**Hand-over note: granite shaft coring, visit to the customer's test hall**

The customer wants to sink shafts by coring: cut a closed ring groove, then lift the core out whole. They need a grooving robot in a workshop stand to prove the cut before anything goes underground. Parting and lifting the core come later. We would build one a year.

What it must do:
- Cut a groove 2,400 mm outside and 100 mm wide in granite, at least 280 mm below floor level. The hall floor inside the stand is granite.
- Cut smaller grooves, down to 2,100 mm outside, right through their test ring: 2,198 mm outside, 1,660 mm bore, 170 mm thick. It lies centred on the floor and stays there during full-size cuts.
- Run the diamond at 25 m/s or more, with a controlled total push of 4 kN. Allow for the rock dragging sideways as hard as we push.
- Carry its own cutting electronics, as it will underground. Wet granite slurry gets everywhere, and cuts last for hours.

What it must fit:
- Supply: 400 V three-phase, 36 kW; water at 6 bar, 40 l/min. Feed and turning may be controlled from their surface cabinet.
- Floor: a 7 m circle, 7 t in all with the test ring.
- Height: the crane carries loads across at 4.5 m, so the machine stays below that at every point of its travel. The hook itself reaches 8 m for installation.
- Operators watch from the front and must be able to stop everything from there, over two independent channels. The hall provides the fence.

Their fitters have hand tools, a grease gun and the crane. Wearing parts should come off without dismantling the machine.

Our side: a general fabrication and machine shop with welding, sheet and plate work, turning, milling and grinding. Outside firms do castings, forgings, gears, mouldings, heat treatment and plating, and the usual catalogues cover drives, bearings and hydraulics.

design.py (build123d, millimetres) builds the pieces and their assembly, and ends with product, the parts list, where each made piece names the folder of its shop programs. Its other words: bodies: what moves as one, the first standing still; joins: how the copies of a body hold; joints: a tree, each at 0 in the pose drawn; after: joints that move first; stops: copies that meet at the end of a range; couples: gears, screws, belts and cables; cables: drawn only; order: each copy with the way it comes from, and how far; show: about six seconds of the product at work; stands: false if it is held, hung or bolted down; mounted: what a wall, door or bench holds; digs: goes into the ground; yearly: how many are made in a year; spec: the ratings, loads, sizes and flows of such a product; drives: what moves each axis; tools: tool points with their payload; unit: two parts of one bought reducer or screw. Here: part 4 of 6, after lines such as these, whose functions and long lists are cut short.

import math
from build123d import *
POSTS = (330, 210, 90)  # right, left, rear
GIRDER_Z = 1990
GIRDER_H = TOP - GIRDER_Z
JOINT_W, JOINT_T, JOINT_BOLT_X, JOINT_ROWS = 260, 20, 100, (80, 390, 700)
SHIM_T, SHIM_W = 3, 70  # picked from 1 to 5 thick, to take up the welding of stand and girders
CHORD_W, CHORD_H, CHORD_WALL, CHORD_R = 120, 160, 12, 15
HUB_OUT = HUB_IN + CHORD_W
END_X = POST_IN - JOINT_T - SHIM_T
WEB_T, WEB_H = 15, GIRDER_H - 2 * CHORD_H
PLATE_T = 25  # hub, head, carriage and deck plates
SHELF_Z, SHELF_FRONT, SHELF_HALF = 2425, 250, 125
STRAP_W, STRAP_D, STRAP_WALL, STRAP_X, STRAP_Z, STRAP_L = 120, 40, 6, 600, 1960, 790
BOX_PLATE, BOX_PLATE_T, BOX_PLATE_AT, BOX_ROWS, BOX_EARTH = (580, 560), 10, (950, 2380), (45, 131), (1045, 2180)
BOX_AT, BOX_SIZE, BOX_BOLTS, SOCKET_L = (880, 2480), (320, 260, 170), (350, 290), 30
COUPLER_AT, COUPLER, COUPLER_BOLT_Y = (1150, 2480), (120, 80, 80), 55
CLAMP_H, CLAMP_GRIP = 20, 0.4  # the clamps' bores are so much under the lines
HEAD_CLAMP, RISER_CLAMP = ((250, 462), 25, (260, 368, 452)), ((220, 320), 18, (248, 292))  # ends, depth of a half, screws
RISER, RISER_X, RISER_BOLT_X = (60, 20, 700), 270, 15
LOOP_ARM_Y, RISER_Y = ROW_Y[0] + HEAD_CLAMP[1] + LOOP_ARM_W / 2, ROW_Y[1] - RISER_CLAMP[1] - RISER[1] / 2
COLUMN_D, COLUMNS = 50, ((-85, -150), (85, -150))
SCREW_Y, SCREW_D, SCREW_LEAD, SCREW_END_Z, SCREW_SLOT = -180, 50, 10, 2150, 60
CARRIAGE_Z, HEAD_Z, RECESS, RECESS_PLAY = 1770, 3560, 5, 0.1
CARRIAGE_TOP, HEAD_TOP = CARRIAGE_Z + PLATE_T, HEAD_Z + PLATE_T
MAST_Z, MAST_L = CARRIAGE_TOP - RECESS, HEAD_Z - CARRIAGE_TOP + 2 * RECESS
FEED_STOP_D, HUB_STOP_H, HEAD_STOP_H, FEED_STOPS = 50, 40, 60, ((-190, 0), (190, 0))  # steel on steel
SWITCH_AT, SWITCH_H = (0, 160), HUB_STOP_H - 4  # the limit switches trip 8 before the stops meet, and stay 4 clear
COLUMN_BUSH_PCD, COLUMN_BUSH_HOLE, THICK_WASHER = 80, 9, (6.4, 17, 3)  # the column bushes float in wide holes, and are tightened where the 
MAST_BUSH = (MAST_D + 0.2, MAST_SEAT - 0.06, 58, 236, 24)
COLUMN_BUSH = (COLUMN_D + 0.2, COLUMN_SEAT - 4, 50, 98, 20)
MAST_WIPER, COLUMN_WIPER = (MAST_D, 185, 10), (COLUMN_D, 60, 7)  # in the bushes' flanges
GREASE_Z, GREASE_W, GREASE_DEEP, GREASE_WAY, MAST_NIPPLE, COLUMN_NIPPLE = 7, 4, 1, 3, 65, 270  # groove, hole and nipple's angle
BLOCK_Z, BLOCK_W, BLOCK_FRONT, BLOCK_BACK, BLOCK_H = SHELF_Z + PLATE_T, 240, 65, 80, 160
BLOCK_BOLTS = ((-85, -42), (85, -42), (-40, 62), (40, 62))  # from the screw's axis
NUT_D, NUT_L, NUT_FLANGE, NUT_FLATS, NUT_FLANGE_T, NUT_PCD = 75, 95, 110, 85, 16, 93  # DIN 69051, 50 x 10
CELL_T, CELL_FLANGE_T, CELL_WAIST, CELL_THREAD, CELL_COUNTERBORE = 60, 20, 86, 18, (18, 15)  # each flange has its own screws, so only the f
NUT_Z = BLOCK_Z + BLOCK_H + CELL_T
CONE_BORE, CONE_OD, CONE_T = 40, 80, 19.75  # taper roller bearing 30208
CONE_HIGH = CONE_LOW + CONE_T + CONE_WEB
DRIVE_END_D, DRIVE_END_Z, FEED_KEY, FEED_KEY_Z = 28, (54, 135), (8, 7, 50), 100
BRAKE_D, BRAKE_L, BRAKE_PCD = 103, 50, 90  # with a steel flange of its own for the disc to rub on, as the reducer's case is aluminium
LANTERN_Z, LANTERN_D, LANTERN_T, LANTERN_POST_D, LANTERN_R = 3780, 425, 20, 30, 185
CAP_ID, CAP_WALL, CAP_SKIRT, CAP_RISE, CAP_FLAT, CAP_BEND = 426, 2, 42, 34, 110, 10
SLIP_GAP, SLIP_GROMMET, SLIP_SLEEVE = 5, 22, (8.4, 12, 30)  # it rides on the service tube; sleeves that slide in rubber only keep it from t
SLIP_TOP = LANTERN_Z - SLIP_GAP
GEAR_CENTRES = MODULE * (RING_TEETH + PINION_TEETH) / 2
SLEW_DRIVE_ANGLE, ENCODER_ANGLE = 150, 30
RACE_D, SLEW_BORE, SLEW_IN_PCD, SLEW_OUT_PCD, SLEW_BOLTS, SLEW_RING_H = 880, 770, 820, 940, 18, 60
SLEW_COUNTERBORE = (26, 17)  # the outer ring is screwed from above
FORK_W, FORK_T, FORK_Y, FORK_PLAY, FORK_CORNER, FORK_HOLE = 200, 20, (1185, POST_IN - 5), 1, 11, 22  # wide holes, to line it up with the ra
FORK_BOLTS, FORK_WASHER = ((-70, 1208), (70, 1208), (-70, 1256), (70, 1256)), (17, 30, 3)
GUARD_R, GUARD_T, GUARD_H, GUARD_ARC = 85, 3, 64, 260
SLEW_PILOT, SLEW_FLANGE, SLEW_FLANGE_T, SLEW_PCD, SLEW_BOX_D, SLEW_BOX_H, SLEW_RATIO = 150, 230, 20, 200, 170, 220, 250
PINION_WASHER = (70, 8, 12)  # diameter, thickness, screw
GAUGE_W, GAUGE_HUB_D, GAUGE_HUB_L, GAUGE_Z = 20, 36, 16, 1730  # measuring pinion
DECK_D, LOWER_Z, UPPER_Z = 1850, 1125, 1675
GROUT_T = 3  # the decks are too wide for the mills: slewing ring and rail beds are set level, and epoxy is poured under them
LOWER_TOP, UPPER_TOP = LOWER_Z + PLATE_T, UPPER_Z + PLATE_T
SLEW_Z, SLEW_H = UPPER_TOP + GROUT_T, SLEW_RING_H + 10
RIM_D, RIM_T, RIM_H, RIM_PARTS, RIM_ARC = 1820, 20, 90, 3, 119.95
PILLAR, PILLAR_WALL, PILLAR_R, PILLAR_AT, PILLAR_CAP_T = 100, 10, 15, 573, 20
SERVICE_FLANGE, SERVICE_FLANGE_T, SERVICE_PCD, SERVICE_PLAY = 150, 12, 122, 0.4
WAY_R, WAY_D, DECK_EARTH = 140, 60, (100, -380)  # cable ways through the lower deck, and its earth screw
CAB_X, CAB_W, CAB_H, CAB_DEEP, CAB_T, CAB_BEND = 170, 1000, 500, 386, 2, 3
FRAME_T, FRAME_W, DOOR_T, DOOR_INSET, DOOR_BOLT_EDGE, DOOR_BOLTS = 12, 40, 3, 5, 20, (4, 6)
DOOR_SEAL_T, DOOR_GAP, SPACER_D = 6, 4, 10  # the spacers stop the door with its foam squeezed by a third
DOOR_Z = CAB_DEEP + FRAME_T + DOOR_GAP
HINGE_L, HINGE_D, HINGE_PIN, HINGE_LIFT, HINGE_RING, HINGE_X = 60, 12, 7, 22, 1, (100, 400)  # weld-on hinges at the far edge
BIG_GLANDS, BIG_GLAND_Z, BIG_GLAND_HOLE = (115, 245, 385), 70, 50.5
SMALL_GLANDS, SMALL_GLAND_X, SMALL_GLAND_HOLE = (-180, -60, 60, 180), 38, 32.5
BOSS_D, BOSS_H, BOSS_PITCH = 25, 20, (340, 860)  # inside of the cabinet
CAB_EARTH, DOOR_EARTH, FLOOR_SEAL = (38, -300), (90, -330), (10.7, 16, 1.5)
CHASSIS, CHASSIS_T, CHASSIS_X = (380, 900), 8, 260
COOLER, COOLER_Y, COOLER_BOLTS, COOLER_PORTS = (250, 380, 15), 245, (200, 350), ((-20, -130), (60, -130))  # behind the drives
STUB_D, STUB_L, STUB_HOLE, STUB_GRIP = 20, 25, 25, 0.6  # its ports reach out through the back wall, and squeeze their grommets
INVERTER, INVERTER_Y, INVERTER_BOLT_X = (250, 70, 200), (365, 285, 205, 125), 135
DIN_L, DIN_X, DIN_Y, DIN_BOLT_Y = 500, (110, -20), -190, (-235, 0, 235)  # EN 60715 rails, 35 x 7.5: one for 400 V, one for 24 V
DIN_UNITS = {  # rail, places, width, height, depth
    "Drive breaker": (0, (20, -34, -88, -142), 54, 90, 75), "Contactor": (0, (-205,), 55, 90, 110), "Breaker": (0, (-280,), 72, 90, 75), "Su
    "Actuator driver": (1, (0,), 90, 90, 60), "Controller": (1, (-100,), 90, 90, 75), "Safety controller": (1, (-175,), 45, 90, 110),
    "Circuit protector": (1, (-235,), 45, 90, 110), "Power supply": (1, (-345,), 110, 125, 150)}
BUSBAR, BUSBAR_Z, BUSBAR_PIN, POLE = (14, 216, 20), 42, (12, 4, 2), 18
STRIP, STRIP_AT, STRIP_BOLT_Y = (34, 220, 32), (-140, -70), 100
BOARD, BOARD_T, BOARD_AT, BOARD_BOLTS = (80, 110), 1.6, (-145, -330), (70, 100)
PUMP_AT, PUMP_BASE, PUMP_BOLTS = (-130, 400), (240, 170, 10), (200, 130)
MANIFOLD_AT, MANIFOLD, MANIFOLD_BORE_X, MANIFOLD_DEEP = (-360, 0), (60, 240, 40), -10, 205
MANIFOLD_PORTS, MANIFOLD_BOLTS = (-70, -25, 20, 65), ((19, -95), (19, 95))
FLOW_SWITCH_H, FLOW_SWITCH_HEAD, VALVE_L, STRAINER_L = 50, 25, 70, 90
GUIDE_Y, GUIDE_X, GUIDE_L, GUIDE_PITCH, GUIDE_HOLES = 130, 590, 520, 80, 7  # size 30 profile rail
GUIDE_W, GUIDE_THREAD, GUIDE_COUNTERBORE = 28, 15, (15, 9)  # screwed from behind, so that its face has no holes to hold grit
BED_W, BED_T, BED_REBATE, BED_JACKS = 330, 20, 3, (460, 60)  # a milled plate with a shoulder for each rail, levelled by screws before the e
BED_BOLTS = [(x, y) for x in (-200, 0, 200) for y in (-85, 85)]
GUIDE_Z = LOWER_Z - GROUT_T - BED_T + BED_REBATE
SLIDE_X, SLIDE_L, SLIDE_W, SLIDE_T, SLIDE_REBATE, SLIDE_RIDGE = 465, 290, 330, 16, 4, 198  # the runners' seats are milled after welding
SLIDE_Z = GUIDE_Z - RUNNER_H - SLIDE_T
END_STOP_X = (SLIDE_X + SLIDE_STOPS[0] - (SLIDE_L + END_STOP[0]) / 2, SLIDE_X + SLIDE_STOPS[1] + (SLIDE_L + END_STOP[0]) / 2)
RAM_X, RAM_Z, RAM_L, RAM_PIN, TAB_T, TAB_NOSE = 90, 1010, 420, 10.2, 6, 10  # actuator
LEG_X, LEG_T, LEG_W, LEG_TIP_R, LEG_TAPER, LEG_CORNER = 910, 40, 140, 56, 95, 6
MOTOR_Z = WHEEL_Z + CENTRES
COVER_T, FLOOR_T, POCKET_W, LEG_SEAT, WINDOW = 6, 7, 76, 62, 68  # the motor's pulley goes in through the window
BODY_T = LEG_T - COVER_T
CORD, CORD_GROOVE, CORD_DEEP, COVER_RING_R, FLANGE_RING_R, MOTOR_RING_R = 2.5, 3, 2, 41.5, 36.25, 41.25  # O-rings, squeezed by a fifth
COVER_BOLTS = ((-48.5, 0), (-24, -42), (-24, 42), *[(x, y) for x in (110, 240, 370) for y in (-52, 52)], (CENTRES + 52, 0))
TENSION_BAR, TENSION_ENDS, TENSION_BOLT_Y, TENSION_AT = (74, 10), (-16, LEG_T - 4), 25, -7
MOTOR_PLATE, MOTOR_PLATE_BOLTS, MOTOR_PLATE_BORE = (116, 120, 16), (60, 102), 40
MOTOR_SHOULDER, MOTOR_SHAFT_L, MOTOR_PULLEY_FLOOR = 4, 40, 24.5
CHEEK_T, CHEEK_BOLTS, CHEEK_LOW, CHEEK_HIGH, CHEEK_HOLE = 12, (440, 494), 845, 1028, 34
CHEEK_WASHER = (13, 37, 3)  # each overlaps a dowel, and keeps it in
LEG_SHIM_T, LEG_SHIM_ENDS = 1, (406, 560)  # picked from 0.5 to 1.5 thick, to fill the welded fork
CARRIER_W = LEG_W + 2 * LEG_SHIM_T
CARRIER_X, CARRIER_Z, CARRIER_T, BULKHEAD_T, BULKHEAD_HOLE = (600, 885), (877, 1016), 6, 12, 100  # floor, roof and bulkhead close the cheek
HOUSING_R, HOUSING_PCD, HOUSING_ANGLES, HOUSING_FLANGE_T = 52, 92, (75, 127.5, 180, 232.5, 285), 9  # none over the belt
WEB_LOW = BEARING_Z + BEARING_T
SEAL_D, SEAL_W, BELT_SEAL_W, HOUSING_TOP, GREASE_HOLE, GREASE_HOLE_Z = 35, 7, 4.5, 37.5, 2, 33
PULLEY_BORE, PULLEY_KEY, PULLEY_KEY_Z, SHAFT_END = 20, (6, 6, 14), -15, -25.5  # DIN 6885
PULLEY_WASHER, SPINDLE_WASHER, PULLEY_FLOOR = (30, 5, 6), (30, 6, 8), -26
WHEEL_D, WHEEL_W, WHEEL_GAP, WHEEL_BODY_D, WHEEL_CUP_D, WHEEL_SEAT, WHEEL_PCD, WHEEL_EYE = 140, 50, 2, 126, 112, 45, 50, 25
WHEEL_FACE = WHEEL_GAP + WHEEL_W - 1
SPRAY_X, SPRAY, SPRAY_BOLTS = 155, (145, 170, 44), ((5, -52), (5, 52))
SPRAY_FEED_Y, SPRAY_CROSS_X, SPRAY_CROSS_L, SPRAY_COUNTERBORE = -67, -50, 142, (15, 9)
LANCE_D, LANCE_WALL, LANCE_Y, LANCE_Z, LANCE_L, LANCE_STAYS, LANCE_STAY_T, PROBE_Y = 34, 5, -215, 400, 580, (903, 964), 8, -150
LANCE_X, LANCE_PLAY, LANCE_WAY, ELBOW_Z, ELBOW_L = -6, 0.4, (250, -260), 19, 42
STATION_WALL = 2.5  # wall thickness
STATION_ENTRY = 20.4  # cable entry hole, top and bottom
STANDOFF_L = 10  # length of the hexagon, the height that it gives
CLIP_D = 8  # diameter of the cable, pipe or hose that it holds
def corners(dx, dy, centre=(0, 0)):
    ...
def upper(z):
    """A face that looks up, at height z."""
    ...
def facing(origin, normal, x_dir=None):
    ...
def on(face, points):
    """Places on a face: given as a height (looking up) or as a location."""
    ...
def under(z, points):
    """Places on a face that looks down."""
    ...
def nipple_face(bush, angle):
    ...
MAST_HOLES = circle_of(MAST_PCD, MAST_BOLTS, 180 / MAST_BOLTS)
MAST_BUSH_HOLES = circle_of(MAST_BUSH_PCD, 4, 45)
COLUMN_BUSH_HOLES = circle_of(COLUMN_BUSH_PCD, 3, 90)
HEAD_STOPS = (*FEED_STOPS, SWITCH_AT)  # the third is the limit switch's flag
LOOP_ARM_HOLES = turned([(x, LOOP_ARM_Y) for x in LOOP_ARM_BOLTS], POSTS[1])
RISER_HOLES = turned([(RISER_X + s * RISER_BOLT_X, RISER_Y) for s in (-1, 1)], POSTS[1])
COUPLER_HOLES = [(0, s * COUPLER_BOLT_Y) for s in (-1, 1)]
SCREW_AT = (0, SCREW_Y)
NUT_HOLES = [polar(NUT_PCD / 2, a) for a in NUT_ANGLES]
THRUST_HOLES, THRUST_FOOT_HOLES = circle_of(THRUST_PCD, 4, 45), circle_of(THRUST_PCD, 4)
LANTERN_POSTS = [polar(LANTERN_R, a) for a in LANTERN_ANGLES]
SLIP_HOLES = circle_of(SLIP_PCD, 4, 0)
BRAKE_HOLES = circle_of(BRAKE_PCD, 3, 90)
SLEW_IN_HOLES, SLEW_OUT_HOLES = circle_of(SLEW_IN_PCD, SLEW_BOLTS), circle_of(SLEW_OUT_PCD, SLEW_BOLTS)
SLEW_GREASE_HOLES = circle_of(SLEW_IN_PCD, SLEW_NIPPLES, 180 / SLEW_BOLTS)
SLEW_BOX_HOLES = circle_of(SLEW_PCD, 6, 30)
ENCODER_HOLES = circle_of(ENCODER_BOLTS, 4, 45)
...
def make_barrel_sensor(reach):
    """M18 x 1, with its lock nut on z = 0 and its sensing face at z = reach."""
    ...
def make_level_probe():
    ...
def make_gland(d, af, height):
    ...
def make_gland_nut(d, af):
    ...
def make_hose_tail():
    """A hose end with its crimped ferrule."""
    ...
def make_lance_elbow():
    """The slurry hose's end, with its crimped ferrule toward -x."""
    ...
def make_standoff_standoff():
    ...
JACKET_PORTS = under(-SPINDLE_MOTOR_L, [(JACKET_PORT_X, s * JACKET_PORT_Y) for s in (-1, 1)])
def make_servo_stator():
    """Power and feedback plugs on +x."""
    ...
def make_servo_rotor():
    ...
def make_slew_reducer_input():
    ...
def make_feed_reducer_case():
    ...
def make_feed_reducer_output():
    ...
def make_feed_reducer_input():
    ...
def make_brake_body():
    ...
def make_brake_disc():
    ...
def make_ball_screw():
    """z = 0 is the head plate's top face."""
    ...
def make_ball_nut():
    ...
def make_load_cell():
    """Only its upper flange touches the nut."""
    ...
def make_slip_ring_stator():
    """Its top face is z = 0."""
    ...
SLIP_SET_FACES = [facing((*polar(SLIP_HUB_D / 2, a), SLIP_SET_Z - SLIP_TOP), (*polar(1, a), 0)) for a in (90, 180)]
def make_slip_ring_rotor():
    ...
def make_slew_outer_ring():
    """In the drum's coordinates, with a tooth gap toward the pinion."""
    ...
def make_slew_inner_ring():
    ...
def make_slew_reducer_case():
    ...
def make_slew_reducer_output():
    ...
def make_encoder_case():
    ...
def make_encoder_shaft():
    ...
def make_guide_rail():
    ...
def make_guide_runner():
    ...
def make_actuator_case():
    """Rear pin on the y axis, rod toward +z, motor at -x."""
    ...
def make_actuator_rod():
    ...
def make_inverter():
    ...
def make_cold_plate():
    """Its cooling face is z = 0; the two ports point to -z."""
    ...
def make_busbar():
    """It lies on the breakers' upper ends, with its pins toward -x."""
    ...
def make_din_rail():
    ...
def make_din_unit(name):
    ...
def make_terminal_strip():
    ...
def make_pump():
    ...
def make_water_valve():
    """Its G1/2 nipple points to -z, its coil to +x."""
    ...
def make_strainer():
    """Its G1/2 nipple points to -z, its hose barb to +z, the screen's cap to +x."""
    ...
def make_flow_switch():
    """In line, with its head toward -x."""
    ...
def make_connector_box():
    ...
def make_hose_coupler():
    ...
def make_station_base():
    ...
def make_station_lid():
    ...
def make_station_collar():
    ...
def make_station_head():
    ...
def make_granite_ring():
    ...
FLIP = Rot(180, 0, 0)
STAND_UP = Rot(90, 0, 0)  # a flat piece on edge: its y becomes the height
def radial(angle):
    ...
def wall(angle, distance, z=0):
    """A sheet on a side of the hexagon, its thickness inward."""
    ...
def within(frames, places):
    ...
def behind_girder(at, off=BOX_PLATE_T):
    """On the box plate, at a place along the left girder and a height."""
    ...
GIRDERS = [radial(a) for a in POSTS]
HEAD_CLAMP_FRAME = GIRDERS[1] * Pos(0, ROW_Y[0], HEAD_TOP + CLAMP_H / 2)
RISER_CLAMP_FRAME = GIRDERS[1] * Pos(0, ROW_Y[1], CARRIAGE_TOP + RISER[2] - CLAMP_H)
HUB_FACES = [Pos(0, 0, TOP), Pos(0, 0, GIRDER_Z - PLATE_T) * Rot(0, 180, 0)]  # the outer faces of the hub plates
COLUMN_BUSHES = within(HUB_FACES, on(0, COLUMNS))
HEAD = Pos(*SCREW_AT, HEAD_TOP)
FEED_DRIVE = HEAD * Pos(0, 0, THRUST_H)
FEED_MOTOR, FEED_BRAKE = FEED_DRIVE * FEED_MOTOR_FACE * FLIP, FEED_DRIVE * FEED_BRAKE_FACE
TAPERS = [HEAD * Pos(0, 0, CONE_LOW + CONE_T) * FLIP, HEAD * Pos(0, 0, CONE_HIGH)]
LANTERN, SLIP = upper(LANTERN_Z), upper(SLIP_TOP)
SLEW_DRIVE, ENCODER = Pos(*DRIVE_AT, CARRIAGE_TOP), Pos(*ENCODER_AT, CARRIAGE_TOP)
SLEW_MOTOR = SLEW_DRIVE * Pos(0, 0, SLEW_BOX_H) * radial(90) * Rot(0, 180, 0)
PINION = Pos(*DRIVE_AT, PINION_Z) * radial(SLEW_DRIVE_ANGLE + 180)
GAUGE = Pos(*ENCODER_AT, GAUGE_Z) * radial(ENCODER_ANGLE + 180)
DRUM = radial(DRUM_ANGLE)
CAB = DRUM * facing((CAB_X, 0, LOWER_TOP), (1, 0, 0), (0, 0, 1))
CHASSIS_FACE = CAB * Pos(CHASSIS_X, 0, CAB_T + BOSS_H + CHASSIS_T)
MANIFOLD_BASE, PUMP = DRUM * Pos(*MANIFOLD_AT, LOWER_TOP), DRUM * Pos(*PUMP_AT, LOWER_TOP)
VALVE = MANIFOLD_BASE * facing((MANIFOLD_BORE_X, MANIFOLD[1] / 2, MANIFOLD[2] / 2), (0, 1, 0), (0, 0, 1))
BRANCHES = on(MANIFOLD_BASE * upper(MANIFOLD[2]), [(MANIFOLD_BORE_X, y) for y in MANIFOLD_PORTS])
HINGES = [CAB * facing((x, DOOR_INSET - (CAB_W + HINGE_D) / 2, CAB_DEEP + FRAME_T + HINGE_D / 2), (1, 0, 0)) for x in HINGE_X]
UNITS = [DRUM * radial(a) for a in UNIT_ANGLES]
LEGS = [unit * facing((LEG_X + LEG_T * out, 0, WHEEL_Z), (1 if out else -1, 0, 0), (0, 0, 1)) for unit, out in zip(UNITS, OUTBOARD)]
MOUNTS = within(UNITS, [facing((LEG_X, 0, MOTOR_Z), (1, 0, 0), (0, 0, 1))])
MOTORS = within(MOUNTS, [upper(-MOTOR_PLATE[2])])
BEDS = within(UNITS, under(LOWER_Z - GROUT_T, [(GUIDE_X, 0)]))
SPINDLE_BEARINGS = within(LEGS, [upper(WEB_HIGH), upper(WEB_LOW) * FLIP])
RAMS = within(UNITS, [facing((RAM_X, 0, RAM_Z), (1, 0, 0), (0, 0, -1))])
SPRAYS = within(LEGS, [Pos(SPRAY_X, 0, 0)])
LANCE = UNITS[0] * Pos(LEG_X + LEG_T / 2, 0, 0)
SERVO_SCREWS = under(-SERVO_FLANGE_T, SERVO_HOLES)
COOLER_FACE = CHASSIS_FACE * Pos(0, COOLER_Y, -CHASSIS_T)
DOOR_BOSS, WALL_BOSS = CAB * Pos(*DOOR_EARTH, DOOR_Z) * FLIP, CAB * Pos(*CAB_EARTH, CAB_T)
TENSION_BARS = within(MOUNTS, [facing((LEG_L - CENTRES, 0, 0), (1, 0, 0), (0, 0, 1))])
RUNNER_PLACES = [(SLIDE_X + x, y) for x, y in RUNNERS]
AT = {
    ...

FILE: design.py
    "Web": within(GIRDERS, [Pos(HUB_OUT, WEB_T / 2, GIRDER_Z + CHORD_H) * STAND_UP]),
    "End plate": [wall(a, END_X, GIRDER_Z) for a in POSTS],
    "Girder shim": within([wall(a, END_X + SHIM_T, GIRDER_Z) for a in POSTS], [Pos(), Pos(0, GIRDER_H, 0) * radial(180)]),
    "Girder bolt": within([wall(a, END_X, GIRDER_Z) for a in POSTS], on(JOINT_T, JOINT_HOLES)),
    "Girder strap": [GIRDERS[1] * Pos(STRAP_X, CHORD_W / 2, STRAP_Z)],
    "Box plate": [behind_girder(BOX_PLATE_AT, 0)],
    "Connector box": [behind_girder(BOX_AT)],
    "Hose coupler": [behind_girder(COUPLER_AT)],
    "Box screw": on(behind_girder(BOX_AT) * upper(4), corners(*BOX_BOLTS)) + on(behind_girder(COUPLER_AT) * upper(4), COUPLER_HOLES),
    "Mast bush": HUB_FACES,
    "Bush screw": within(HUB_FACES, on(MAST_BUSH[4], MAST_BUSH_HOLES)),
    "Mast wiper": within(HUB_FACES, [upper(MAST_BUSH[4] - MAST_WIPER[2])]),
    "Column bush": COLUMN_BUSHES,
    "Column wiper": within(COLUMN_BUSHES, [upper(COLUMN_BUSH[4] - COLUMN_WIPER[2])]),
    "Bush washer": within(COLUMN_BUSHES, on(COLUMN_BUSH[4], COLUMN_BUSH_HOLES)),
    "Column bush screw": within(COLUMN_BUSHES, on(COLUMN_BUSH[4] + THICK_WASHER[2], COLUMN_BUSH_HOLES)),
    "Bush nipple": within(HUB_FACES, [nipple_face(MAST_BUSH, MAST_NIPPLE)]) + within(COLUMN_BUSHES, [nipple_face(COLUMN_BUSH, COLUMN_NIPPLE)]),
    "Hub stop": within(HUB_FACES, on(0, FEED_STOPS)),
    "Hub stop screw": within(HUB_FACES, under(-PLATE_T, FEED_STOPS)),
    "Limit switch": within(HUB_FACES, on(0, [SWITCH_AT])),
    "Nut block": [Pos(*SCREW_AT, BLOCK_Z)],
    "Block screw": within([Pos(*SCREW_AT, 0)], under(SHELF_Z, BLOCK_BOLTS)),
    "Load cell": [Pos(*SCREW_AT, NUT_Z - CELL_T)],
    "Cell screw": within([Pos(*SCREW_AT, 0)], under(BLOCK_Z + CELL_COUNTERBORE[1], NUT_HOLES)),
    "Ball nut": [Pos(*SCREW_AT, NUT_Z)],
    "Nut screw": on(Pos(*SCREW_AT, NUT_Z + NUT_FLANGE_T), NUT_HOLES),

    "Carriage plate": [upper(CARRIAGE_Z)],
    "Torque arm": [upper(CARRIAGE_TOP)],
    "Guide fork": [upper(CARRIAGE_TOP - FORK_T)],
    "Fork washer": under(CARRIAGE_TOP - FORK_T, FORK_BOLTS),
    "Fork bolt": under(CARRIAGE_TOP - FORK_T - FORK_WASHER[2], FORK_BOLTS),
    "Pinion guard": [radial(a) * Pos(GEAR_CENTRES, 0, CARRIAGE_Z - GUARD_H) * radial(-GUARD_ARC / 2) for a in (SLEW_DRIVE_ANGLE, ENCODER_ANGLE)],
    "Loop riser": [GIRDERS[1] * Pos(RISER_X, RISER_Y, CARRIAGE_TOP)],
    "Riser screw": under(CARRIAGE_Z, RISER_HOLES),
    "Riser clamp": [RISER_CLAMP_FRAME * FLIP, RISER_CLAMP_FRAME],
    "Riser clamp washer": within([RISER_CLAMP_FRAME], clamp_faces(RISER_CLAMP)),
    "Riser clamp screw": within(within([RISER_CLAMP_FRAME], clamp_faces(RISER_CLAMP)), [upper(THICK_WASHER[2])]),
    "Mast": [upper(MAST_Z)],
    "Column": on(MAST_Z, COLUMNS),
    "Mast screw": under(CARRIAGE_Z, MAST_HOLES) + on(HEAD_TOP, MAST_HOLES),
    "Column screw": under(CARRIAGE_Z, COLUMNS) + on(HEAD_TOP, COLUMNS),
    "Head plate": [upper(HEAD_Z)],
    "Head stop": under(HEAD_Z, HEAD_STOPS),
    "Head stop screw": on(HEAD_TOP, HEAD_STOPS),
    "Loop arm": [GIRDERS[1] * Pos(0, LOOP_ARM_Y, HEAD_TOP)],
    "Loop arm screw": on(HEAD_TOP + CLAMP_H, LOOP_ARM_HOLES),
    "Head clamp": [HEAD_CLAMP_FRAME, HEAD_CLAMP_FRAME * FLIP],
    "Head clamp washer": within([HEAD_CLAMP_FRAME * FLIP], clamp_faces(HEAD_CLAMP)),
    "Head clamp screw": within(within([HEAD_CLAMP_FRAME * FLIP], clamp_faces(HEAD_CLAMP)), [upper(THICK_WASHER[2])]),
    "Tube bush": [upper(HEAD_TOP)],
    "Thrust housing": [HEAD],
    "Thrust seal": [HEAD * upper(2 - PLATE_T)],
    "Taper cup": TAPERS,
    "Taper cone": TAPERS,
    "Ball screw": [HEAD],
    "Lock nut": [HEAD * upper(CONE_HIGH + CONE_T)],
    "Feed key": [HEAD * facing((DRIVE_END_D / 2 - key_depth(FEED_KEY), 0, FEED_KEY_Z), (1, 0, 0), (0, 0, 1))],
    "Thrust screw": within([HEAD], under(-PLATE_T, THRUST_HOLES)),
    "Thrust foot screw": within([HEAD], under(-PLATE_T, THRUST_FOOT_HOLES)),
    "Feed reducer case": [FEED_DRIVE],
    "Feed reducer output": [FEED_DRIVE],
    "Feed reducer input": [FEED_MOTOR],
    "Feed stator": [FEED_MOTOR],
    "Feed rotor": [FEED_MOTOR],
    "Brake body": [FEED_BRAKE],
    "Brake disc": [FEED_BRAKE],
    "Brake screw": on(FEED_BRAKE * upper(BRAKE_L), BRAKE_HOLES),
    "Motor screw": within([*MOTORS, FEED_MOTOR, SLEW_MOTOR], SERVO_SCREWS),
    "Lantern post": on(HEAD_TOP, LANTERN_POSTS),
    "Lantern foot screw": under(HEAD_Z, LANTERN_POSTS),
    "Lantern plate": [LANTERN],
    "Lantern screw": on(LANTERN_Z + LANTERN_T, LANTERN_POSTS),
    "Slip ring stator": [SLIP],
    "Slip ring rotor": [SLIP],
    "Slip ring sleeve": on(SLIP_TOP, SLIP_HOLES),
    "Slip ring grommet": on(LANTERN_Z + LANTERN_T, SLIP_HOLES),
    "Slip ring screw": on(SLIP_TOP + SLIP_SLEEVE[2], SLIP_HOLES),
    "Slip ring set screw": within([SLIP], SLIP_SET_FACES),
    "Head cap": [LANTERN],
    "Cap screw": within([LANTERN], round_the_rim(CAP_ID / 2 + CAP_WALL, LANTERN_T / 2)),

    "Slew inner ring": [upper(SLEW_Z)],
    "Slew outer ring": [DRUM * upper(SLEW_Z)],
    "Ring grout": [DRUM * upper(UPPER_TOP)],
    "Inner ring screw": on(CARRIAGE_TOP, SLEW_IN_HOLES),
    "Ring nipple": on(CARRIAGE_TOP, SLEW_GREASE_HOLES),
    "Outer ring screw": on(DRUM * upper(SLEW_Z + SLEW_RING_H - SLEW_COUNTERBORE[1]), SLEW_OUT_HOLES),
    "Slew reducer case": [SLEW_DRIVE],
    "Slew reducer output": [SLEW_DRIVE * radial(SLEW_DRIVE_ANGLE + 180)],
    "Slew reducer input": [SLEW_MOTOR],
    "Slew reducer screw": on(SLEW_DRIVE * upper(SLEW_FLANGE_T), SLEW_BOX_HOLES),
    "Slew stator": [SLEW_MOTOR],
    "Slew rotor": [SLEW_MOTOR],
    "Slew pinion": [PINION],
    "Pinion washer": [PINION * FLIP],
    "Pinion screw": [PINION * FLIP * upper(PINION_WASHER[1])],
    "Encoder case": [ENCODER],
    "Encoder shaft": [ENCODER],
    "Encoder screw": on(ENCODER * upper(6), ENCODER_HOLES),
    "Measuring pinion": [GAUGE],
    "Pinion set screw": [GAUGE * facing((GAUGE_HUB_D / 2, 0, GAUGE_W + GAUGE_HUB_L / 2), (1, 0, 0))],

    "Upper deck": [DRUM * upper(UPPER_Z)],
    "Lower deck": [DRUM * upper(LOWER_Z)],
    "Rim segment": [DRUM * upper(z) * radial(10 + 360 * k / RIM_PARTS) for z in (LOWER_Z - RIM_H, UPPER_TOP) for k in range(RIM_PARTS)],
    "Pillar": on(DRUM * upper(LOWER_TOP), PILLARS),
    "Pillar cap": on(DRUM * upper(UPPER_Z - PILLAR_CAP_T), PILLARS),
    "Pillar screw": on(DRUM * upper(UPPER_TOP), PILLAR_HOLES),
    "Service tube": [DRUM * upper(UPPER_TOP)],
    "Service flange": [DRUM * upper(UPPER_TOP)],
    "Flange screw": on(DRUM * upper(UPPER_TOP + SERVICE_FLANGE_T), SERVICE_HOLES),
    "Deck seal": [DRUM * upper(UPPER_Z)],
    "Cabinet shell": [CAB],
    "Gland side": [CAB * Pos(0, CAB_W / 2, 0) * STAND_UP],
    "Cabinet side": [CAB * Pos(0, CAB_T - CAB_W / 2, 0) * STAND_UP],
    "Cabinet frame": [CAB * upper(CAB_DEEP)],
    "Door seal": [CAB * upper(CAB_DEEP + FRAME_T)],
    "Door spacer": on(CAB * upper(CAB_DEEP + FRAME_T), DOOR_HOLES),
    "Cabinet door": [CAB * upper(DOOR_Z)],
    "Door screw": on(CAB * upper(DOOR_Z + DOOR_T), DOOR_HOLES),
    "Hinge pin": HINGES,
    "Hinge ring": within(HINGES, [upper(-HINGE_RING / 2)]),
    "Hinge socket": HINGES,
    "Floor seal": on(DRUM * upper(LOWER_TOP + CAB_T), CAB_HOLES),
    "Cabinet screw": on(DRUM * upper(LOWER_TOP + CAB_T + FLOOR_SEAL[2]), CAB_HOLES),
    "Wall grommet": within([CAB], under(0, STUB_HOLES)),
    "Deck grommet": on(DRUM * upper(LOWER_TOP), WAYS),
    "Large gland": [CAB * Pos(x, CAB_W / 2, BIG_GLAND_Z) * Rot(-90, 0, 0) for x in BIG_GLANDS],
    "Large gland nut": [CAB * Pos(x, CAB_W / 2 - CAB_T, BIG_GLAND_Z) * STAND_UP for x in BIG_GLANDS],
    "Small gland": within([CAB], under(0, [(SMALL_GLAND_X, y) for y in SMALL_GLANDS])),
    "Small gland nut": on(CAB * upper(CAB_T), [(SMALL_GLAND_X, y) for y in SMALL_GLANDS]),
    "Chassis boss": on(CAB * Pos(CHASSIS_X, 0, CAB_T), corners(*BOSS_PITCH)) + [WALL_BOSS, DOOR_BOSS],
    "Chassis plate": [CHASSIS_FACE * upper(-CHASSIS_T)],
    "Chassis screw": on(CHASSIS_FACE, corners(*BOSS_PITCH)),
    "Spindle drive": on(CHASSIS_FACE, [(0, y) for y in INVERTER_Y]),
    "Cold plate": [COOLER_FACE],
    "Cold plate screw": on(CHASSIS_FACE, COOLER_HOLES),
    "Top hat rail": on(CHASSIS_FACE, [(x, DIN_Y) for x in DIN_X]),
    **{name: on(CHASSIS_FACE, [(DIN_X[rail], y) for y in places]) for name, (rail, places, *_) in DIN_UNITS.items()},
    "Busbar": [CHASSIS_FACE * Pos(DIN_X[0] + height / 2, sum(places) / len(places), BUSBAR_Z) for _, places, _, height, _ in [DIN_UNITS["Drive breaker"]]],
    "Terminal strip": on(CHASSIS_FACE, [STRIP_AT]),
    "Gear screw": on(CHASSIS_FACE * upper(4), INVERTER_HOLES + STRIP_HOLES),
    "Hat rail screw": on(CHASSIS_FACE * upper(1), DIN_HOLES),
    "Board pillar": on(CHASSIS_FACE, corners(*BOARD_BOLTS, BOARD_AT)),
    "Sensor board": on(CHASSIS_FACE * upper(STANDOFF_L), [BOARD_AT]),
    "Board screw": on(CHASSIS_FACE * upper(STANDOFF_L + BOARD_T), corners(*BOARD_BOLTS, BOARD_AT)),
    "Manifold": [MANIFOLD_BASE],
    "Manifold screw": on(MANIFOLD_BASE * upper(MANIFOLD[2]), MANIFOLD_BOLTS),
    "Water valve": [VALVE],
    "Strainer": [VALVE * upper(VALVE_L) * radial(-90)],
    "Flow switch": BRANCHES,
    "Hose tail": within(SPRAYS, SPRAY_INLET) + within(BRANCHES, [upper(FLOW_SWITCH_H)]),
    "Jacket tail": within(MOTORS, JACKET_PORTS),
    "Cold plate tail": within([COOLER_FACE], under(-COOLER[2] - STUB_L, COOLER_PORTS)),
    "Slurry pump": [PUMP],
    "Pump screw": on(PUMP * upper(PUMP_BASE[2]), corners(*PUMP_BOLTS)),

    "Rail bed": BEDS,
    "Bed grout": within(BEDS, [upper(-GROUT_T)]),
    "Bed screw": within(BEDS, on(BED_T, BED_BOLTS)),
    "Guide rail": within(UNITS, under(GUIDE_Z, [(GUIDE_X, y) for y in (-GUIDE_Y, GUIDE_Y)])),
    "Guide runner": within(UNITS, under(GUIDE_Z, RUNNER_PLACES)),
    "Rail screw": within(BEDS, under(GUIDE_COUNTERBORE[1], GUIDE_BOLTS)),
    "End stop": within(UNITS, [Pos(x, 0, LOWER_Z) for x in END_STOP_X]),
    "Deck tab": within(UNITS, [Pos(RAM_X, TAB_T / 2, RAM_Z) * STAND_UP]),
    "Actuator case": RAMS,
    "Actuator rod": RAMS,
    "Actuator bolt": within(RAMS, [Pos(0, -14, 0) * STAND_UP]) + within(RAMS, [Pos(0, -12.5, RAM_L) * STAND_UP]),
    "Actuator nut": within(RAMS, [Pos(0, 14, 0) * Rot(-90, 0, 0)]) + within(RAMS, [Pos(0, 12.5, RAM_L) * Rot(-90, 0, 0)]),
    "Slide plate": within(UNITS, [Pos(SLIDE_X, 0, SLIDE_Z)]),
    "Runner screw": within(UNITS, within([Pos(SLIDE_X, 0, 0)], under(SLIDE_Z, SLIDE_HOLES))),
    "Slide tab": within(UNITS, [Pos(RAM_X + RAM_L, -TAB_T / 2, RAM_Z) * radial(180) * STAND_UP]),
    "Cheek": within(UNITS, [Pos(0, y, 0) * STAND_UP for y in (-CARRIER_W / 2, CARRIER_W / 2 + CHEEK_T)]),
    "Carrier plate": within(UNITS, [Pos(sum(CARRIER_X) / 2, 0, z) for z in (CARRIER_Z[0], CARRIER_Z[1] - CARRIER_T)]),
    "Bulkhead": within(UNITS, [facing((CARRIER_X[0] - BULKHEAD_T, 0, MOTOR_Z), (1, 0, 0), (0, 1, 0))]),
    "Leg shim": within(LEGS, LEG_EDGES),
    "Cheek washer": within(LEGS, within(CHEEK_FACES, [upper(LEG_SHIM_T + CHEEK_T)])),
    "Cheek screw": within(LEGS, within(CHEEK_FACES, [upper(LEG_SHIM_T + CHEEK_T + CHEEK_WASHER[2])])),
    "Leg dowel": within(LEGS, within(DOWEL_FACES, [upper(LEG_SHIM_T + CHEEK_T)])),
    "Lance stay": [LANCE * upper(z) for z in LANCE_STAYS],
    "Lance": [LANCE * Pos(LANCE_X, LANCE_Y, LANCE_Z)],
    "Lance elbow": [LANCE * Pos(LANCE_X, LANCE_Y, LANCE_Z + LANCE_L)],
    "Level probe": [LANCE * Pos(LANCE_X, PROBE_Y, LANCE_STAYS[0]) * FLIP],
    "Leg": LEGS,
    "Cover ring": within(LEGS, [upper(CORD_DEEP - CORD / 2 - BODY_T)]),
    "Flange ring": within(LEGS, [upper(CORD / 2 - CORD_DEEP)]),
    "Leg cover": within(LEGS, [upper(-BODY_T) * FLIP]),
    "Cover screw": within(LEGS, under(-LEG_T, COVER_BOLTS)),
    "End cap": within(MOUNTS, [upper(LEG_T)]),
    "Belt plug": within(LEGS, BELT_PLUG),
    "Motor plate": MOUNTS,
    "Motor ring": within(MOUNTS, [upper(CORD / 2 - CORD_DEEP)]),
    "Motor plate screw": within(MOUNTS, on(LEG_T, corners(*MOTOR_PLATE_BOLTS))),
    "Tension bar": TENSION_BARS,

    "Tension screw": within(TENSION_BARS, on(TENSION_BAR[1], TENSION_HOLES)),
    "Draw screw": within(TENSION_BARS, on(TENSION_BAR[1], DRAW_HOLE)),
    "Spindle stator": MOTORS,
    "Spindle rotor": MOTORS,
    "Motor pulley": MOUNTS,
    "Pulley": LEGS,
    "Pulley washer": within(MOUNTS, [upper(MOTOR_PULLEY_FLOOR)]),
    "Pulley screw": within(MOUNTS, [upper(MOTOR_PULLEY_FLOOR + PULLEY_WASHER[1])]),
    "Spindle washer": within(LEGS, [upper(PULLEY_FLOOR) * FLIP]),
    "Spindle screw": within(LEGS, [upper(PULLEY_FLOOR - SPINDLE_WASHER[1]) * FLIP]),
    "Belt": LEGS,
    "Spindle housing": LEGS,
    "Housing screw": within(LEGS, on(HOUSING_FLANGE_T, HOUSING_HOLES)),
    "Spindle cup": SPINDLE_BEARINGS,
    "Spindle cone": SPINDLE_BEARINGS,
    "Bearing shim": within(LEGS, [upper(WEB_LOW)]),
    "Spindle seal": within(LEGS, [upper(HOUSING_TOP - SEAL_W)]),
    "Belt room seal": within(LEGS, [upper(-FLOOR_T)]),
    "Spindle": LEGS,
    "Spindle key": within(LEGS, [facing((PULLEY_BORE / 2 - key_depth(PULLEY_KEY), 0, PULLEY_KEY_Z), (1, 0, 0), (0, 0, 1))]),
    "Spindle nipple": within(LEGS, [upper(WHEEL_SEAT)]),
    "Wheel body": LEGS,
    "Diamond rim": LEGS,
    "Wheel screw": within(LEGS, on(WHEEL_FACE, WHEEL_HOLES)),
    "Spray block": SPRAYS,
    "Spray screw": within(SPRAYS, on(SPRAY[2] - SPRAY_COUNTERBORE[1], SPRAY_BOLTS)),
    "Spray plug": within(SPRAYS, SPRAY_PLUG),
    "Nozzle": within(SPRAYS, SPRAY_NOZZLES),
}

if __name__ == "__main__":
    assembly = Compound(children=[
        *[place * piece for piece in [make_foot()] for place in AT["Foot"]],  # Foot
        *[place * piece for piece in [make_post()] for place in AT["Post"]],  # Post
        *[place * piece for piece in [make_post_cap()] for place in AT["Post cap"]],  # Post cap
        *[place * piece for piece in [make_post_rail()] for place in AT["Post rail"]],  # Post rail
        *[place * piece for piece in [make_seat_plate()] for place in AT["Seat plate"]],  # Seat plate
        *[place * piece for piece in [make_half_ring_tube()] for place in AT["Half ring tube"]],  # Half ring tube
        *[place * piece for piece in [make_ring_tube()] for place in AT["Ring tube"]],  # Ring tube
        *[place * piece for piece in [make_panel_ring_tube()] for place in AT["Panel ring tube"]],  # Panel ring tube
        *[place * piece for piece in [make_lug()] for place in AT["Lug"]],  # Lug
        *[place * piece for piece in [make_brace()] for place in AT["Brace"]],  # Brace
        *[place * piece for piece in [make_stay()] for place in AT["Stay"]],  # Stay
        *[place * piece for piece in [make_stop_plate()] for place in AT["Stop plate"]],  # Stop plate
        *[place * piece for piece in [make_pad()] for place in AT["Pad"]],  # Pad
        *[place * piece for piece in [make_hex_bolt(20, 140)] for place in AT["Brace bolt"]],  # Brace bolt
        *[place * piece for piece in [make_insert_nut(20, 30, 18, 24)] for place in AT["Brace nut"]],  # Brace nut
        *[place * piece for piece in [make_shield()] for place in AT["Shield"]],  # Shield
        *[place * piece for piece in [make_shield_skirt()] for place in AT["Shield skirt"]],  # Shield skirt
        *[place * piece for piece in [make_hex_bolt(10, 20)] for place in AT["Shield bolt"]],  # Shield bolt
        *[place * piece for piece in [make_corner_panel()] for place in AT["Corner panel"]],  # Corner panel
        *[place * piece for piece in [make_side_panel()] for place in AT["Side panel"]],  # Side panel
        *[place * piece for piece in [make_hex_bolt(8, 16)] for place in AT["Panel bolt"]],  # Panel bolt
        *[place * piece for piece in [make_station_base()] for place in AT["Station base"]],  # Station base
        *[place * piece for piece in [make_station_lid()] for place in AT["Station lid"]],  # Station lid
        *[place * piece for piece in [make_station_collar()] for place in AT["Station collar"]],  # Station collar
        *[place * piece for piece in [make_station_head()] for place in AT["Station head"]],  # Station head
        *[place * piece for piece in [make_cap_screw(4, 10)] for place in AT["Station screw"]],  # Station screw
        *[place * piece for piece in [make_grommet(STATION_ENTRY, CLIP_D - 1, STATION_WALL, 0.7)] for place in AT["Station grommet"]],  # Station grommet
        *[place * piece for piece in [make_grommet(STATION_ENTRY, 0, STATION_WALL, 0.7)] for place in AT["Station plug"]],  # Station plug
        *[place * piece for piece in [make_clip_band()] for place in AT["Clip band"]],  # Clip band
        *[place * piece for piece in [make_clip_liner()] for place in AT["Clip liner"]],  # Clip liner
        *[place * piece for piece in [make_cap_screw(5, 8)] for place in AT["Clip screw"]],  # Clip screw
        *[place * piece for piece in [make_earth_lug()] for place in AT["Earth lug"]],  # Earth lug
        *[place * piece for piece in [make_cap_screw(8, 12)] for place in AT["Earth screw"]],  # Earth screw
        *[place * piece for piece in [make_cleat()] for place in AT["Cleat"]],  # Cleat
        *[place * piece for piece in [make_bearer()] for place in AT["Bearer"]],  # Bearer
        *[place * piece for piece in [make_cap_screw(10, 16)] for place in AT["Bearer bolt"]],  # Bearer bolt
        *[place * piece for piece in [make_step()] for place in AT["Step"]],  # Step
        *[place * piece for piece in [make_granite_ring()] for place in AT["Granite ring"]],  # Granite ring
        *[place * piece for piece in [make_hub_plate()] for place in AT["Hub plate"]],  # Hub plate
        *[place * piece for piece in [make_hub_post()] for place in AT["Hub post"]],  # Hub post
        *[place * piece for piece in [make_shelf()] for place in AT["Shelf"]],  # Shelf
        *[place * piece for piece in [make_chord()] for place in AT["Chord"]],  # Chord
        *[place * piece for piece in [make_web()] for place in AT["Web"]],  # Web
        *[place * piece for piece in [make_end_plate()] for place in AT["End plate"]],  # End plate
        *[place * piece for piece in [make_girder_strap()] for place in AT["Girder strap"]],  # Girder strap
        *[place * piece for piece in [make_box_plate()] for place in AT["Box plate"]],  # Box plate
        *[place * piece for piece in [make_girder_shim()] for place in AT["Girder shim"]],  # Girder shim
        *[place * piece for piece in [make_hex_bolt(16, 40)] for place in AT["Girder bolt"]],  # Girder bolt
        *[place * piece for piece in [make_connector_box()] for place in AT["Connector box"]],  # Connector box
        *[place * piece for piece in [make_hose_coupler()] for place in AT["Hose coupler"]],  # Hose coupler
        *[place * piece for piece in [make_cap_screw(8, 12)] for place in AT["Box screw"]],  # Box screw
        *[place * piece for piece in [make_mast_bush()] for place in AT["Mast bush"]],  # Mast bush
        *[place * piece for piece in [make_cap_screw(8, 45)] for place in AT["Bush screw"]],  # Bush screw
        *[place * piece for piece in [make_lip_seal(*MAST_WIPER)] for place in AT["Mast wiper"]],  # Mast wiper
        *[place * piece for piece in [make_column_bush()] for place in AT["Column bush"]],  # Column bush
        *[place * piece for piece in [make_lip_seal(*COLUMN_WIPER)] for place in AT["Column wiper"]],  # Column wiper
        *[place * piece for piece in [make_ring(*THICK_WASHER)] for place in AT["Bush washer"]],  # Bush washer
        *[place * piece for piece in [make_cap_screw(6, 35)] for place in AT["Column bush screw"]],  # Column bush screw
        *[place * piece for piece in [make_grease_nipple()] for place in AT["Bush nipple"]],  # Bush nipple
        *[place * piece for piece in [make_hub_stop()] for place in AT["Hub stop"]],  # Hub stop
        *[place * piece for piece in [make_cap_screw(10, 45)] for place in AT["Hub stop screw"]],  # Hub stop screw
        *[place * piece for piece in [make_barrel_sensor(SWITCH_H)] for place in AT["Limit switch"]],  # Limit switch
        *[place * piece for piece in [make_nut_block()] for place in AT["Nut block"]],  # Nut block
        *[place * piece for piece in [make_cap_screw(12, 50)] for place in AT["Block screw"]],  # Block screw
        *[place * piece for piece in [make_load_cell()] for place in AT["Load cell"]],  # Load cell
        *[place * piece for piece in [make_cap_screw(10, 160)] for place in AT["Cell screw"]],  # Cell screw
        *[place * piece for piece in [make_ball_nut()] for place in AT["Ball nut"]],  # Ball nut
        *[place * piece for piece in [make_cap_screw(10, 30)] for place in AT["Nut screw"]],  # Nut screw
        *[place * piece for piece in [make_carriage_plate()] for place in AT["Carriage plate"]],  # Carriage plate
        *[place * piece for piece in [make_torque_arm()] for place in AT["Torque arm"]],  # Torque arm
        *[place * piece for piece in [make_guide_fork()] for place in AT["Guide fork"]],  # Guide fork
        *[place * piece for piece in [make_ring(*FORK_WASHER)] for place in AT["Fork washer"]],  # Fork washer
        *[place * piece for piece in [make_hex_bolt(16, 40)] for place in AT["Fork bolt"]],  # Fork bolt
        *[place * piece for piece in [make_pinion_guard()] for place in AT["Pinion guard"]],  # Pinion guard
        *[place * piece for piece in [make_loop_riser()] for place in AT["Loop riser"]],  # Loop riser
        *[place * piece for piece in [make_cap_screw(10, 45)] for place in AT["Riser screw"]],  # Riser screw
        *[place * piece for piece in [make_riser_clamp()] for place in AT["Riser clamp"]],  # Riser clamp
        *[place * piece for piece in [make_ring(*THICK_WASHER)] for place in AT["Riser clamp washer"]],  # Riser clamp washer
        *[place * piece for piece in [make_cap_screw(6, 50)] for place in AT["Riser clamp screw"]],  # Riser clamp screw
        *[place * piece for piece in [make_mast()] for place in AT["Mast"]],  # Mast
        *[place * piece for piece in [make_column()] for place in AT["Column"]],  # Column
        *[place * piece for piece in [make_cap_screw(12, 45)] for place in AT["Mast screw"]],  # Mast screw
        *[place * piece for piece in [make_cap_screw(20, 60)] for place in AT["Column screw"]],  # Column screw
        *[place * piece for piece in [make_head_plate()] for place in AT["Head plate"]],  # Head plate
        *[place * piece for piece in [make_head_stop()] for place in AT["Head stop"]],  # Head stop
        *[place * piece for piece in [make_cap_screw(10, 45)] for place in AT["Head stop screw"]],  # Head stop screw
        *[place * piece for piece in [make_loop_arm()] for place in AT["Loop arm"]],  # Loop arm
        *[place * piece for piece in [make_cap_screw(10, 40)] for place in AT["Loop arm screw"]],  # Loop arm screw
        *[place * piece for piece in [make_head_clamp()] for place in AT["Head clamp"]],  # Head clamp
        *[place * piece for piece in [make_ring(*THICK_WASHER)] for place in AT["Head clamp washer"]],  # Head clamp washer
        *[place * piece for piece in [make_cap_screw(6, 65)] for place in AT["Head clamp screw"]],  # Head clamp screw
        *[place * piece for piece in [make_tube_bush()] for place in AT["Tube bush"]],  # Tube bush
        *[place * piece for piece in [make_thrust_housing()] for place in AT["Thrust housing"]],  # Thrust housing
        *[place * piece for piece in [make_lip_seal(SCREW_D, CONE_OD, 8)] for place in AT["Thrust seal"]],  # Thrust seal
        *[place * piece for piece in [make_taper_cup()] for place in AT["Taper cup"]],  # Taper cup
        *[place * piece for piece in [make_taper_cone()] for place in AT["Taper cone"]],  # Taper cone
        *[place * piece for piece in [make_ball_screw()] for place in AT["Ball screw"]],  # Ball screw
        *[place * piece for piece in [make_lock_nut()] for place in AT["Lock nut"]],  # Lock nut
        *[place * piece for piece in [make_key(FEED_KEY)] for place in AT["Feed key"]],  # Feed key
        *[place * piece for piece in [make_cap_screw(10, 100)] for place in AT["Thrust screw"]],  # Thrust screw
        *[place * piece for piece in [make_cap_screw(10, 40)] for place in AT["Thrust foot screw"]],  # Thrust foot screw
        *[place * piece for piece in [make_feed_reducer_case()] for place in AT["Feed reducer case"]],  # Feed reducer case
        *[place * piece for piece in [make_feed_reducer_output()] for place in AT["Feed reducer output"]],  # Feed reducer output
        *[place * piece for piece in [make_feed_reducer_input()] for place in AT["Feed reducer input"]],  # Feed reducer input
        *[place * piece for piece in [make_servo_stator()] for place in AT["Feed stator"]],  # Feed stator
        *[place * piece for piece in [make_servo_rotor()] for place in AT["Feed rotor"]],  # Feed rotor
        *[place * piece for piece in [make_brake_body()] for place in AT["Brake body"]],  # Brake body
        *[place * piece for piece in [make_brake_disc()] for place in AT["Brake disc"]],  # Brake disc
        *[place * piece for piece in [make_cap_screw(5, 60)] for place in AT["Brake screw"]],  # Brake screw
        *[place * piece for piece in [make_cap_screw(8, 25)] for place in AT["Motor screw"]],  # Motor screw
        *[place * piece for piece in [make_lantern_post()] for place in AT["Lantern post"]],  # Lantern post
        *[place * piece for piece in [make_cap_screw(10, 45)] for place in AT["Lantern foot screw"]],  # Lantern foot screw
        *[place * piece for piece in [make_lantern_plate()] for place in AT["Lantern plate"]],  # Lantern plate
        *[place * piece for piece in [make_cap_screw(10, 40)] for place in AT["Lantern screw"]],  # Lantern screw
        *[place * piece for piece in [make_slip_ring_stator()] for place in AT["Slip ring stator"]],  # Slip ring stator
        *[place * piece for piece in [make_slip_ring_rotor()] for place in AT["Slip ring rotor"]],  # Slip ring rotor
        *[place * piece for piece in [make_ring(*SLIP_SLEEVE)] for place in AT["Slip ring sleeve"]],  # Slip ring sleeve
        *[place * piece for piece in [make_grommet(SLIP_GROMMET, SLIP_SLEEVE[1], LANTERN_T, 1)] for place in AT["Slip ring grommet"]],  # Slip ring grommet
        *[place * piece for piece in [make_cap_screw(8, 45)] for place in AT["Slip ring screw"]],  # Slip ring screw
        *[place * piece for piece in [make_set_screw(8, 16)] for place in AT["Slip ring set screw"]],  # Slip ring set screw
        *[place * piece for piece in [make_head_cap()] for place in AT["Head cap"]],  # Head cap
        *[place * piece for piece in [make_cap_screw(6, 12)] for place in AT["Cap screw"]],  # Cap screw
        *[place * piece for piece in [make_slew_inner_ring()] for place in AT["Slew inner ring"]],  # Slew inner ring
        *[place * piece for piece in [make_slew_outer_ring()] for place in AT["Slew outer ring"]],  # Slew outer ring
        *[place * piece for piece in [make_ring_grout()] for place in AT["Ring grout"]],  # Ring grout
        *[place * piece for piece in [make_cap_screw(16, 55)] for place in AT["Inner ring screw"]],  # Inner ring screw
        *[place * piece for piece in [make_grease_nipple()] for place in AT["Ring nipple"]],  # Ring nipple
        *[place * piece for piece in [make_cap_screw(16, 70)] for place in AT["Outer ring screw"]],  # Outer ring screw
        *[place * piece for piece in [make_slew_reducer_case()] for place in AT["Slew reducer case"]],  # Slew reducer case
        *[place * piece for piece in [make_slew_reducer_output()] for place in AT["Slew reducer output"]],  # Slew reducer output
        *[place * piece for piece in [make_slew_reducer_input()] for place in AT["Slew reducer input"]],  # Slew reducer input
        *[place * piece for piece in [make_cap_screw(12, 40)] for place in AT["Slew reducer screw"]],  # Slew reducer screw
        *[place * piece for piece in [make_servo_stator()] for place in AT["Slew stator"]],  # Slew stator
        *[place * piece for piece in [make_servo_rotor()] for place in AT["Slew rotor"]],  # Slew rotor
        *[place * piece for piece in [make_slew_pinion()] for place in AT["Slew pinion"]],  # Slew pinion
        *[place * piece for piece in [make_pinion_washer()] for place in AT["Pinion washer"]],  # Pinion washer
        *[place * piece for piece in [make_sunk_screw(12, 30)] for place in AT["Pinion screw"]],  # Pinion screw
        *[place * piece for piece in [make_encoder_case()] for place in AT["Encoder case"]],  # Encoder case
        *[place * piece for piece in [make_encoder_shaft()] for place in AT["Encoder shaft"]],  # Encoder shaft
        *[place * piece for piece in [make_cap_screw(6, 16)] for place in AT["Encoder screw"]],  # Encoder screw
        *[place * piece for piece in [make_measuring_pinion()] for place in AT["Measuring pinion"]],  # Measuring pinion
        *[place * piece for piece in [make_set_screw(6, 12)] for place in AT["Pinion set screw"]],  # Pinion set screw
        *[place * piece for piece in [make_upper_deck()] for place in AT["Upper deck"]],  # Upper deck
        *[place * piece for piece in [make_lower_deck()] for place in AT["Lower deck"]],  # Lower deck
        *[place * piece for piece in [make_rim_segment()] for place in AT["Rim segment"]],  # Rim segment
        *[place * piece for piece in [make_pillar()] for place in AT["Pillar"]],  # Pillar
        *[place * piece for piece in [make_pillar_cap()] for place in AT["Pillar cap"]],  # Pillar cap
        *[place * piece for piece in [make_cap_screw(16, 45)] for place in AT["Pillar screw"]],  # Pillar screw
        *[place * piece for piece in [make_service_tube()] for place in AT["Service tube"]],  # Service tube
        *[place * piece for piece in [make_service_flange()] for place in AT["Service flange"]],  # Service flange
        *[place * piece for piece in [make_cap_screw(8, 30)] for place in AT["Flange screw"]],  # Flange screw
        *[place * piece for piece in [make_deck_seal()] for place in AT["Deck seal"]],  # Deck seal
        *[place * piece for piece in [make_cabinet_shell()] for place in AT["Cabinet shell"]],  # Cabinet shell
        *[place * piece for piece in [make_gland_side()] for place in AT["Gland side"]],  # Gland side
        *[place * piece for piece in [make_cabinet_side()] for place in AT["Cabinet side"]],  # Cabinet side
        *[place * piece for piece in [make_cabinet_frame()] for place in AT["Cabinet frame"]],  # Cabinet frame
        *[place * piece for piece in [make_door_seal()] for place in AT["Door seal"]],  # Door seal
        *[place * piece for piece in [make_ring(5.3, SPACER_D, DOOR_GAP)] for place in AT["Door spacer"]],  # Door spacer
        *[place * piece for piece in [make_cabinet_door()] for place in AT["Cabinet door"]],  # Cabinet door
        *[place * piece for piece in [make_cap_screw(5, 12)] for place in AT["Door screw"]],  # Door screw
        *[place * piece for piece in [make_hinge_pin()] for place in AT["Hinge pin"]],  # Hinge pin
        *[place * piece for piece in [make_ring(HINGE_PIN + 0.2, HINGE_D, HINGE_RING)] for place in AT["Hinge ring"]],  # Hinge ring
        *[place * piece for piece in [make_hinge_socket()] for place in AT["Hinge socket"]],  # Hinge socket
        *[place * piece for piece in [make_ring(*FLOOR_SEAL)] for place in AT["Floor seal"]],  # Floor seal
        *[place * piece for piece in [make_cap_screw(10, 20)] for place in AT["Cabinet screw"]],  # Cabinet screw
        *[place * piece for piece in [make_grommet(STUB_HOLE, STUB_D - 2 * STUB_GRIP, CAB_T, 1)] for place in AT["Wall grommet"]],  # Wall grommet
        *[place * piece for piece in [make_grommet(WAY_D, WAY_D - 6, PLATE_T, 1)] for place in AT["Deck grommet"]],  # Deck grommet
        *[place * piece for piece in [make_gland(50, 60, 60)] for place in AT["Large gland"]],  # Large gland
        *[place * piece for piece in [make_gland_nut(50, 60)] for place in AT["Large gland nut"]],  # Large gland nut
        *[place * piece for piece in [make_gland(32, 38, 30)] for place in AT["Small gland"]],  # Small gland
        *[place * piece for piece in [make_gland_nut(32, 41)] for place in AT["Small gland nut"]],  # Small gland nut
        *[place * piece for piece in [make_chassis_boss()] for place in AT["Chassis boss"]],  # Chassis boss
        *[place * piece for piece in [make_chassis_plate()] for place in AT["Chassis plate"]],  # Chassis plate
        *[place * piece for piece in [make_cap_screw(8, 20)] for place in AT["Chassis screw"]],  # Chassis screw
        *[place * piece for piece in [make_inverter()] for place in AT["Spindle drive"]],  # Spindle drive
        *[place * piece for piece in [make_cold_plate()] for place in AT["Cold plate"]],  # Cold plate
        *[place * piece for piece in [make_cap_screw(5, 16)] for place in AT["Cold plate screw"]],  # Cold plate screw
        *[place * piece for piece in [make_din_rail()] for place in AT["Top hat rail"]],  # Top hat rail
        *[place * piece for piece in [make_din_unit("Drive breaker")] for place in AT["Drive breaker"]],  # Drive breaker
        *[place * piece for piece in [make_din_unit("Contactor")] for place in AT["Contactor"]],  # Contactor
        *[place * piece for piece in [make_din_unit("Breaker")] for place in AT["Breaker"]],  # Breaker
        *[place * piece for piece in [make_din_unit("Supply breaker")] for place in AT["Supply breaker"]],  # Supply breaker
        *[place * piece for piece in [make_din_unit("Actuator driver")] for place in AT["Actuator driver"]],  # Actuator driver
        *[place * piece for piece in [make_din_unit("Controller")] for place in AT["Controller"]],  # Controller
        *[place * piece for piece in [make_din_unit("Safety controller")] for place in AT["Safety controller"]],  # Safety controller
        *[place * piece for piece in [make_din_unit("Circuit protector")] for place in AT["Circuit protector"]],  # Circuit protector
        *[place * piece for piece in [make_din_unit("Power supply")] for place in AT["Power supply"]],  # Power supply
        *[place * piece for piece in [make_busbar()] for place in AT["Busbar"]],  # Busbar
        *[place * piece for piece in [make_terminal_strip()] for place in AT["Terminal strip"]],  # Terminal strip
        *[place * piece for piece in [make_cap_screw(5, 12)] for place in AT["Gear screw"]],  # Gear screw
        *[place * piece for piece in [make_cap_screw(5, 8)] for place in AT["Hat rail screw"]],  # Hat rail screw
        *[place * piece for piece in [make_standoff_standoff()] for place in AT["Board pillar"]],  # Board pillar
        *[place * piece for piece in [make_sensor_board()] for place in AT["Sensor board"]],  # Sensor board
        *[place * piece for piece in [make_cap_screw(3, 6)] for place in AT["Board screw"]],  # Board screw
        *[place * piece for piece in [make_manifold()] for place in AT["Manifold"]],  # Manifold
        *[place * piece for piece in [make_cap_screw(8, 55)] for place in AT["Manifold screw"]],  # Manifold screw
        *[place * piece for piece in [make_water_valve()] for place in AT["Water valve"]],  # Water valve
        *[place * piece for piece in [make_strainer()] for place in AT["Strainer"]],  # Strainer
        *[place * piece for piece in [make_flow_switch()] for place in AT["Flow switch"]],  # Flow switch
        *[place * piece for piece in [make_hose_tail()] for place in AT["Hose tail"]],  # Hose tail
        *[place * piece for piece in [make_hose_tail()] for place in AT["Jacket tail"]],  # Jacket tail
        *[place * piece for piece in [make_hose_tail()] for place in AT["Cold plate tail"]],  # Cold plate tail
        *[place * piece for piece in [make_pump()] for place in AT["Slurry pump"]],  # Slurry pump
        *[place * piece for piece in [make_cap_screw(10, 30)] for place in AT["Pump screw"]],  # Pump screw
        *[place * piece for piece in [make_rail_bed()] for place in AT["Rail bed"]],  # Rail bed
        *[place * piece for piece in [make_bed_grout()] for place in AT["Bed grout"]],  # Bed grout
        *[place * piece for piece in [make_cap_screw(12, 45)] for place in AT["Bed screw"]],  # Bed screw
        *[place * piece for piece in [make_guide_rail()] for place in AT["Guide rail"]],  # Guide rail
        *[place * piece for piece in [make_guide_runner()] for place in AT["Guide runner"]],  # Guide runner
        *[place * piece for piece in [make_cap_screw(8, 20)] for place in AT["Rail screw"]],  # Rail screw
        *[place * piece for piece in [make_end_stop()] for place in AT["End stop"]],  # End stop
        *[place * piece for piece in [make_deck_tab()] for place in AT["Deck tab"]],  # Deck tab
        *[place * piece for piece in [make_actuator_case()] for place in AT["Actuator case"]],  # Actuator case
        *[place * piece for piece in [make_actuator_rod()] for place in AT["Actuator rod"]],  # Actuator rod
        *[place * piece for piece in [make_cap_screw(10, 45)] for place in AT["Actuator bolt"]],  # Actuator bolt
        *[place * piece for piece in [make_insert_nut(10, 16, 8.4, 11.4)] for place in AT["Actuator nut"]],  # Actuator nut
        *[place * piece for piece in [make_slide_plate()] for place in AT["Slide plate"]],  # Slide plate
        *[place * piece for piece in [make_cap_screw(8, 25)] for place in AT["Runner screw"]],  # Runner screw
        *[place * piece for piece in [make_slide_tab()] for place in AT["Slide tab"]],  # Slide tab
        *[place * piece for piece in [make_cheek()] for place in AT["Cheek"]],  # Cheek
        *[place * piece for piece in [make_carrier_plate()] for place in AT["Carrier plate"]],  # Carrier plate
        *[place * piece for piece in [make_bulkhead()] for place in AT["Bulkhead"]],  # Bulkhead
        *[place * piece for piece in [make_leg_shim()] for place in AT["Leg shim"]],  # Leg shim
        *[place * piece for piece in [make_ring(*CHEEK_WASHER)] for place in AT["Cheek washer"]],  # Cheek washer
        *[place * piece for piece in [make_cap_screw(12, 35)] for place in AT["Cheek screw"]],  # Cheek screw
        *[place * piece for piece in [make_dowel()] for place in AT["Leg dowel"]],  # Leg dowel
        *[place * piece for piece in [make_lance_stay()] for place in AT["Lance stay"]],  # Lance stay
        *[place * piece for piece in [make_lance()] for place in AT["Lance"]],  # Lance
        *[place * piece for piece in [make_lance_elbow()] for place in AT["Lance elbow"]],  # Lance elbow
        *[place * piece for piece in [make_level_probe()] for place in AT["Level probe"]],  # Level probe
        *[place * piece for piece in [make_leg()] for place in AT["Leg"]],  # Leg
        *[place * piece for piece in [make_cover_ring()] for place in AT["Cover ring"]],  # Cover ring
        *[place * piece for piece in [make_o_ring(FLANGE_RING_R)] for place in AT["Flange ring"]],  # Flange ring
        *[place * piece for piece in [make_leg_cover()] for place in AT["Leg cover"]],  # Leg cover
        *[place * piece for piece in [make_sunk_screw(5, 16)] for place in AT["Cover screw"]],  # Cover screw
        *[place * piece for piece in [make_end_cap()] for place in AT["End cap"]],  # End cap
        *[place * piece for piece in [make_set_screw(10, 8)] for place in AT["Belt plug"]],  # Belt plug
        *[place * piece for piece in [make_motor_plate()] for place in AT["Motor plate"]],  # Motor plate
        *[place * piece for piece in [make_o_ring(MOTOR_RING_R)] for place in AT["Motor ring"]],  # Motor ring
        *[place * piece for piece in [make_button_screw(8, 50)] for place in AT["Motor plate screw"]],  # Motor plate screw
        *[place * piece for piece in [make_tension_bar()] for place in AT["Tension bar"]],  # Tension bar
        *[place * piece for piece in [make_cap_screw(8, 25)] for place in AT["Tension screw"]],  # Tension screw
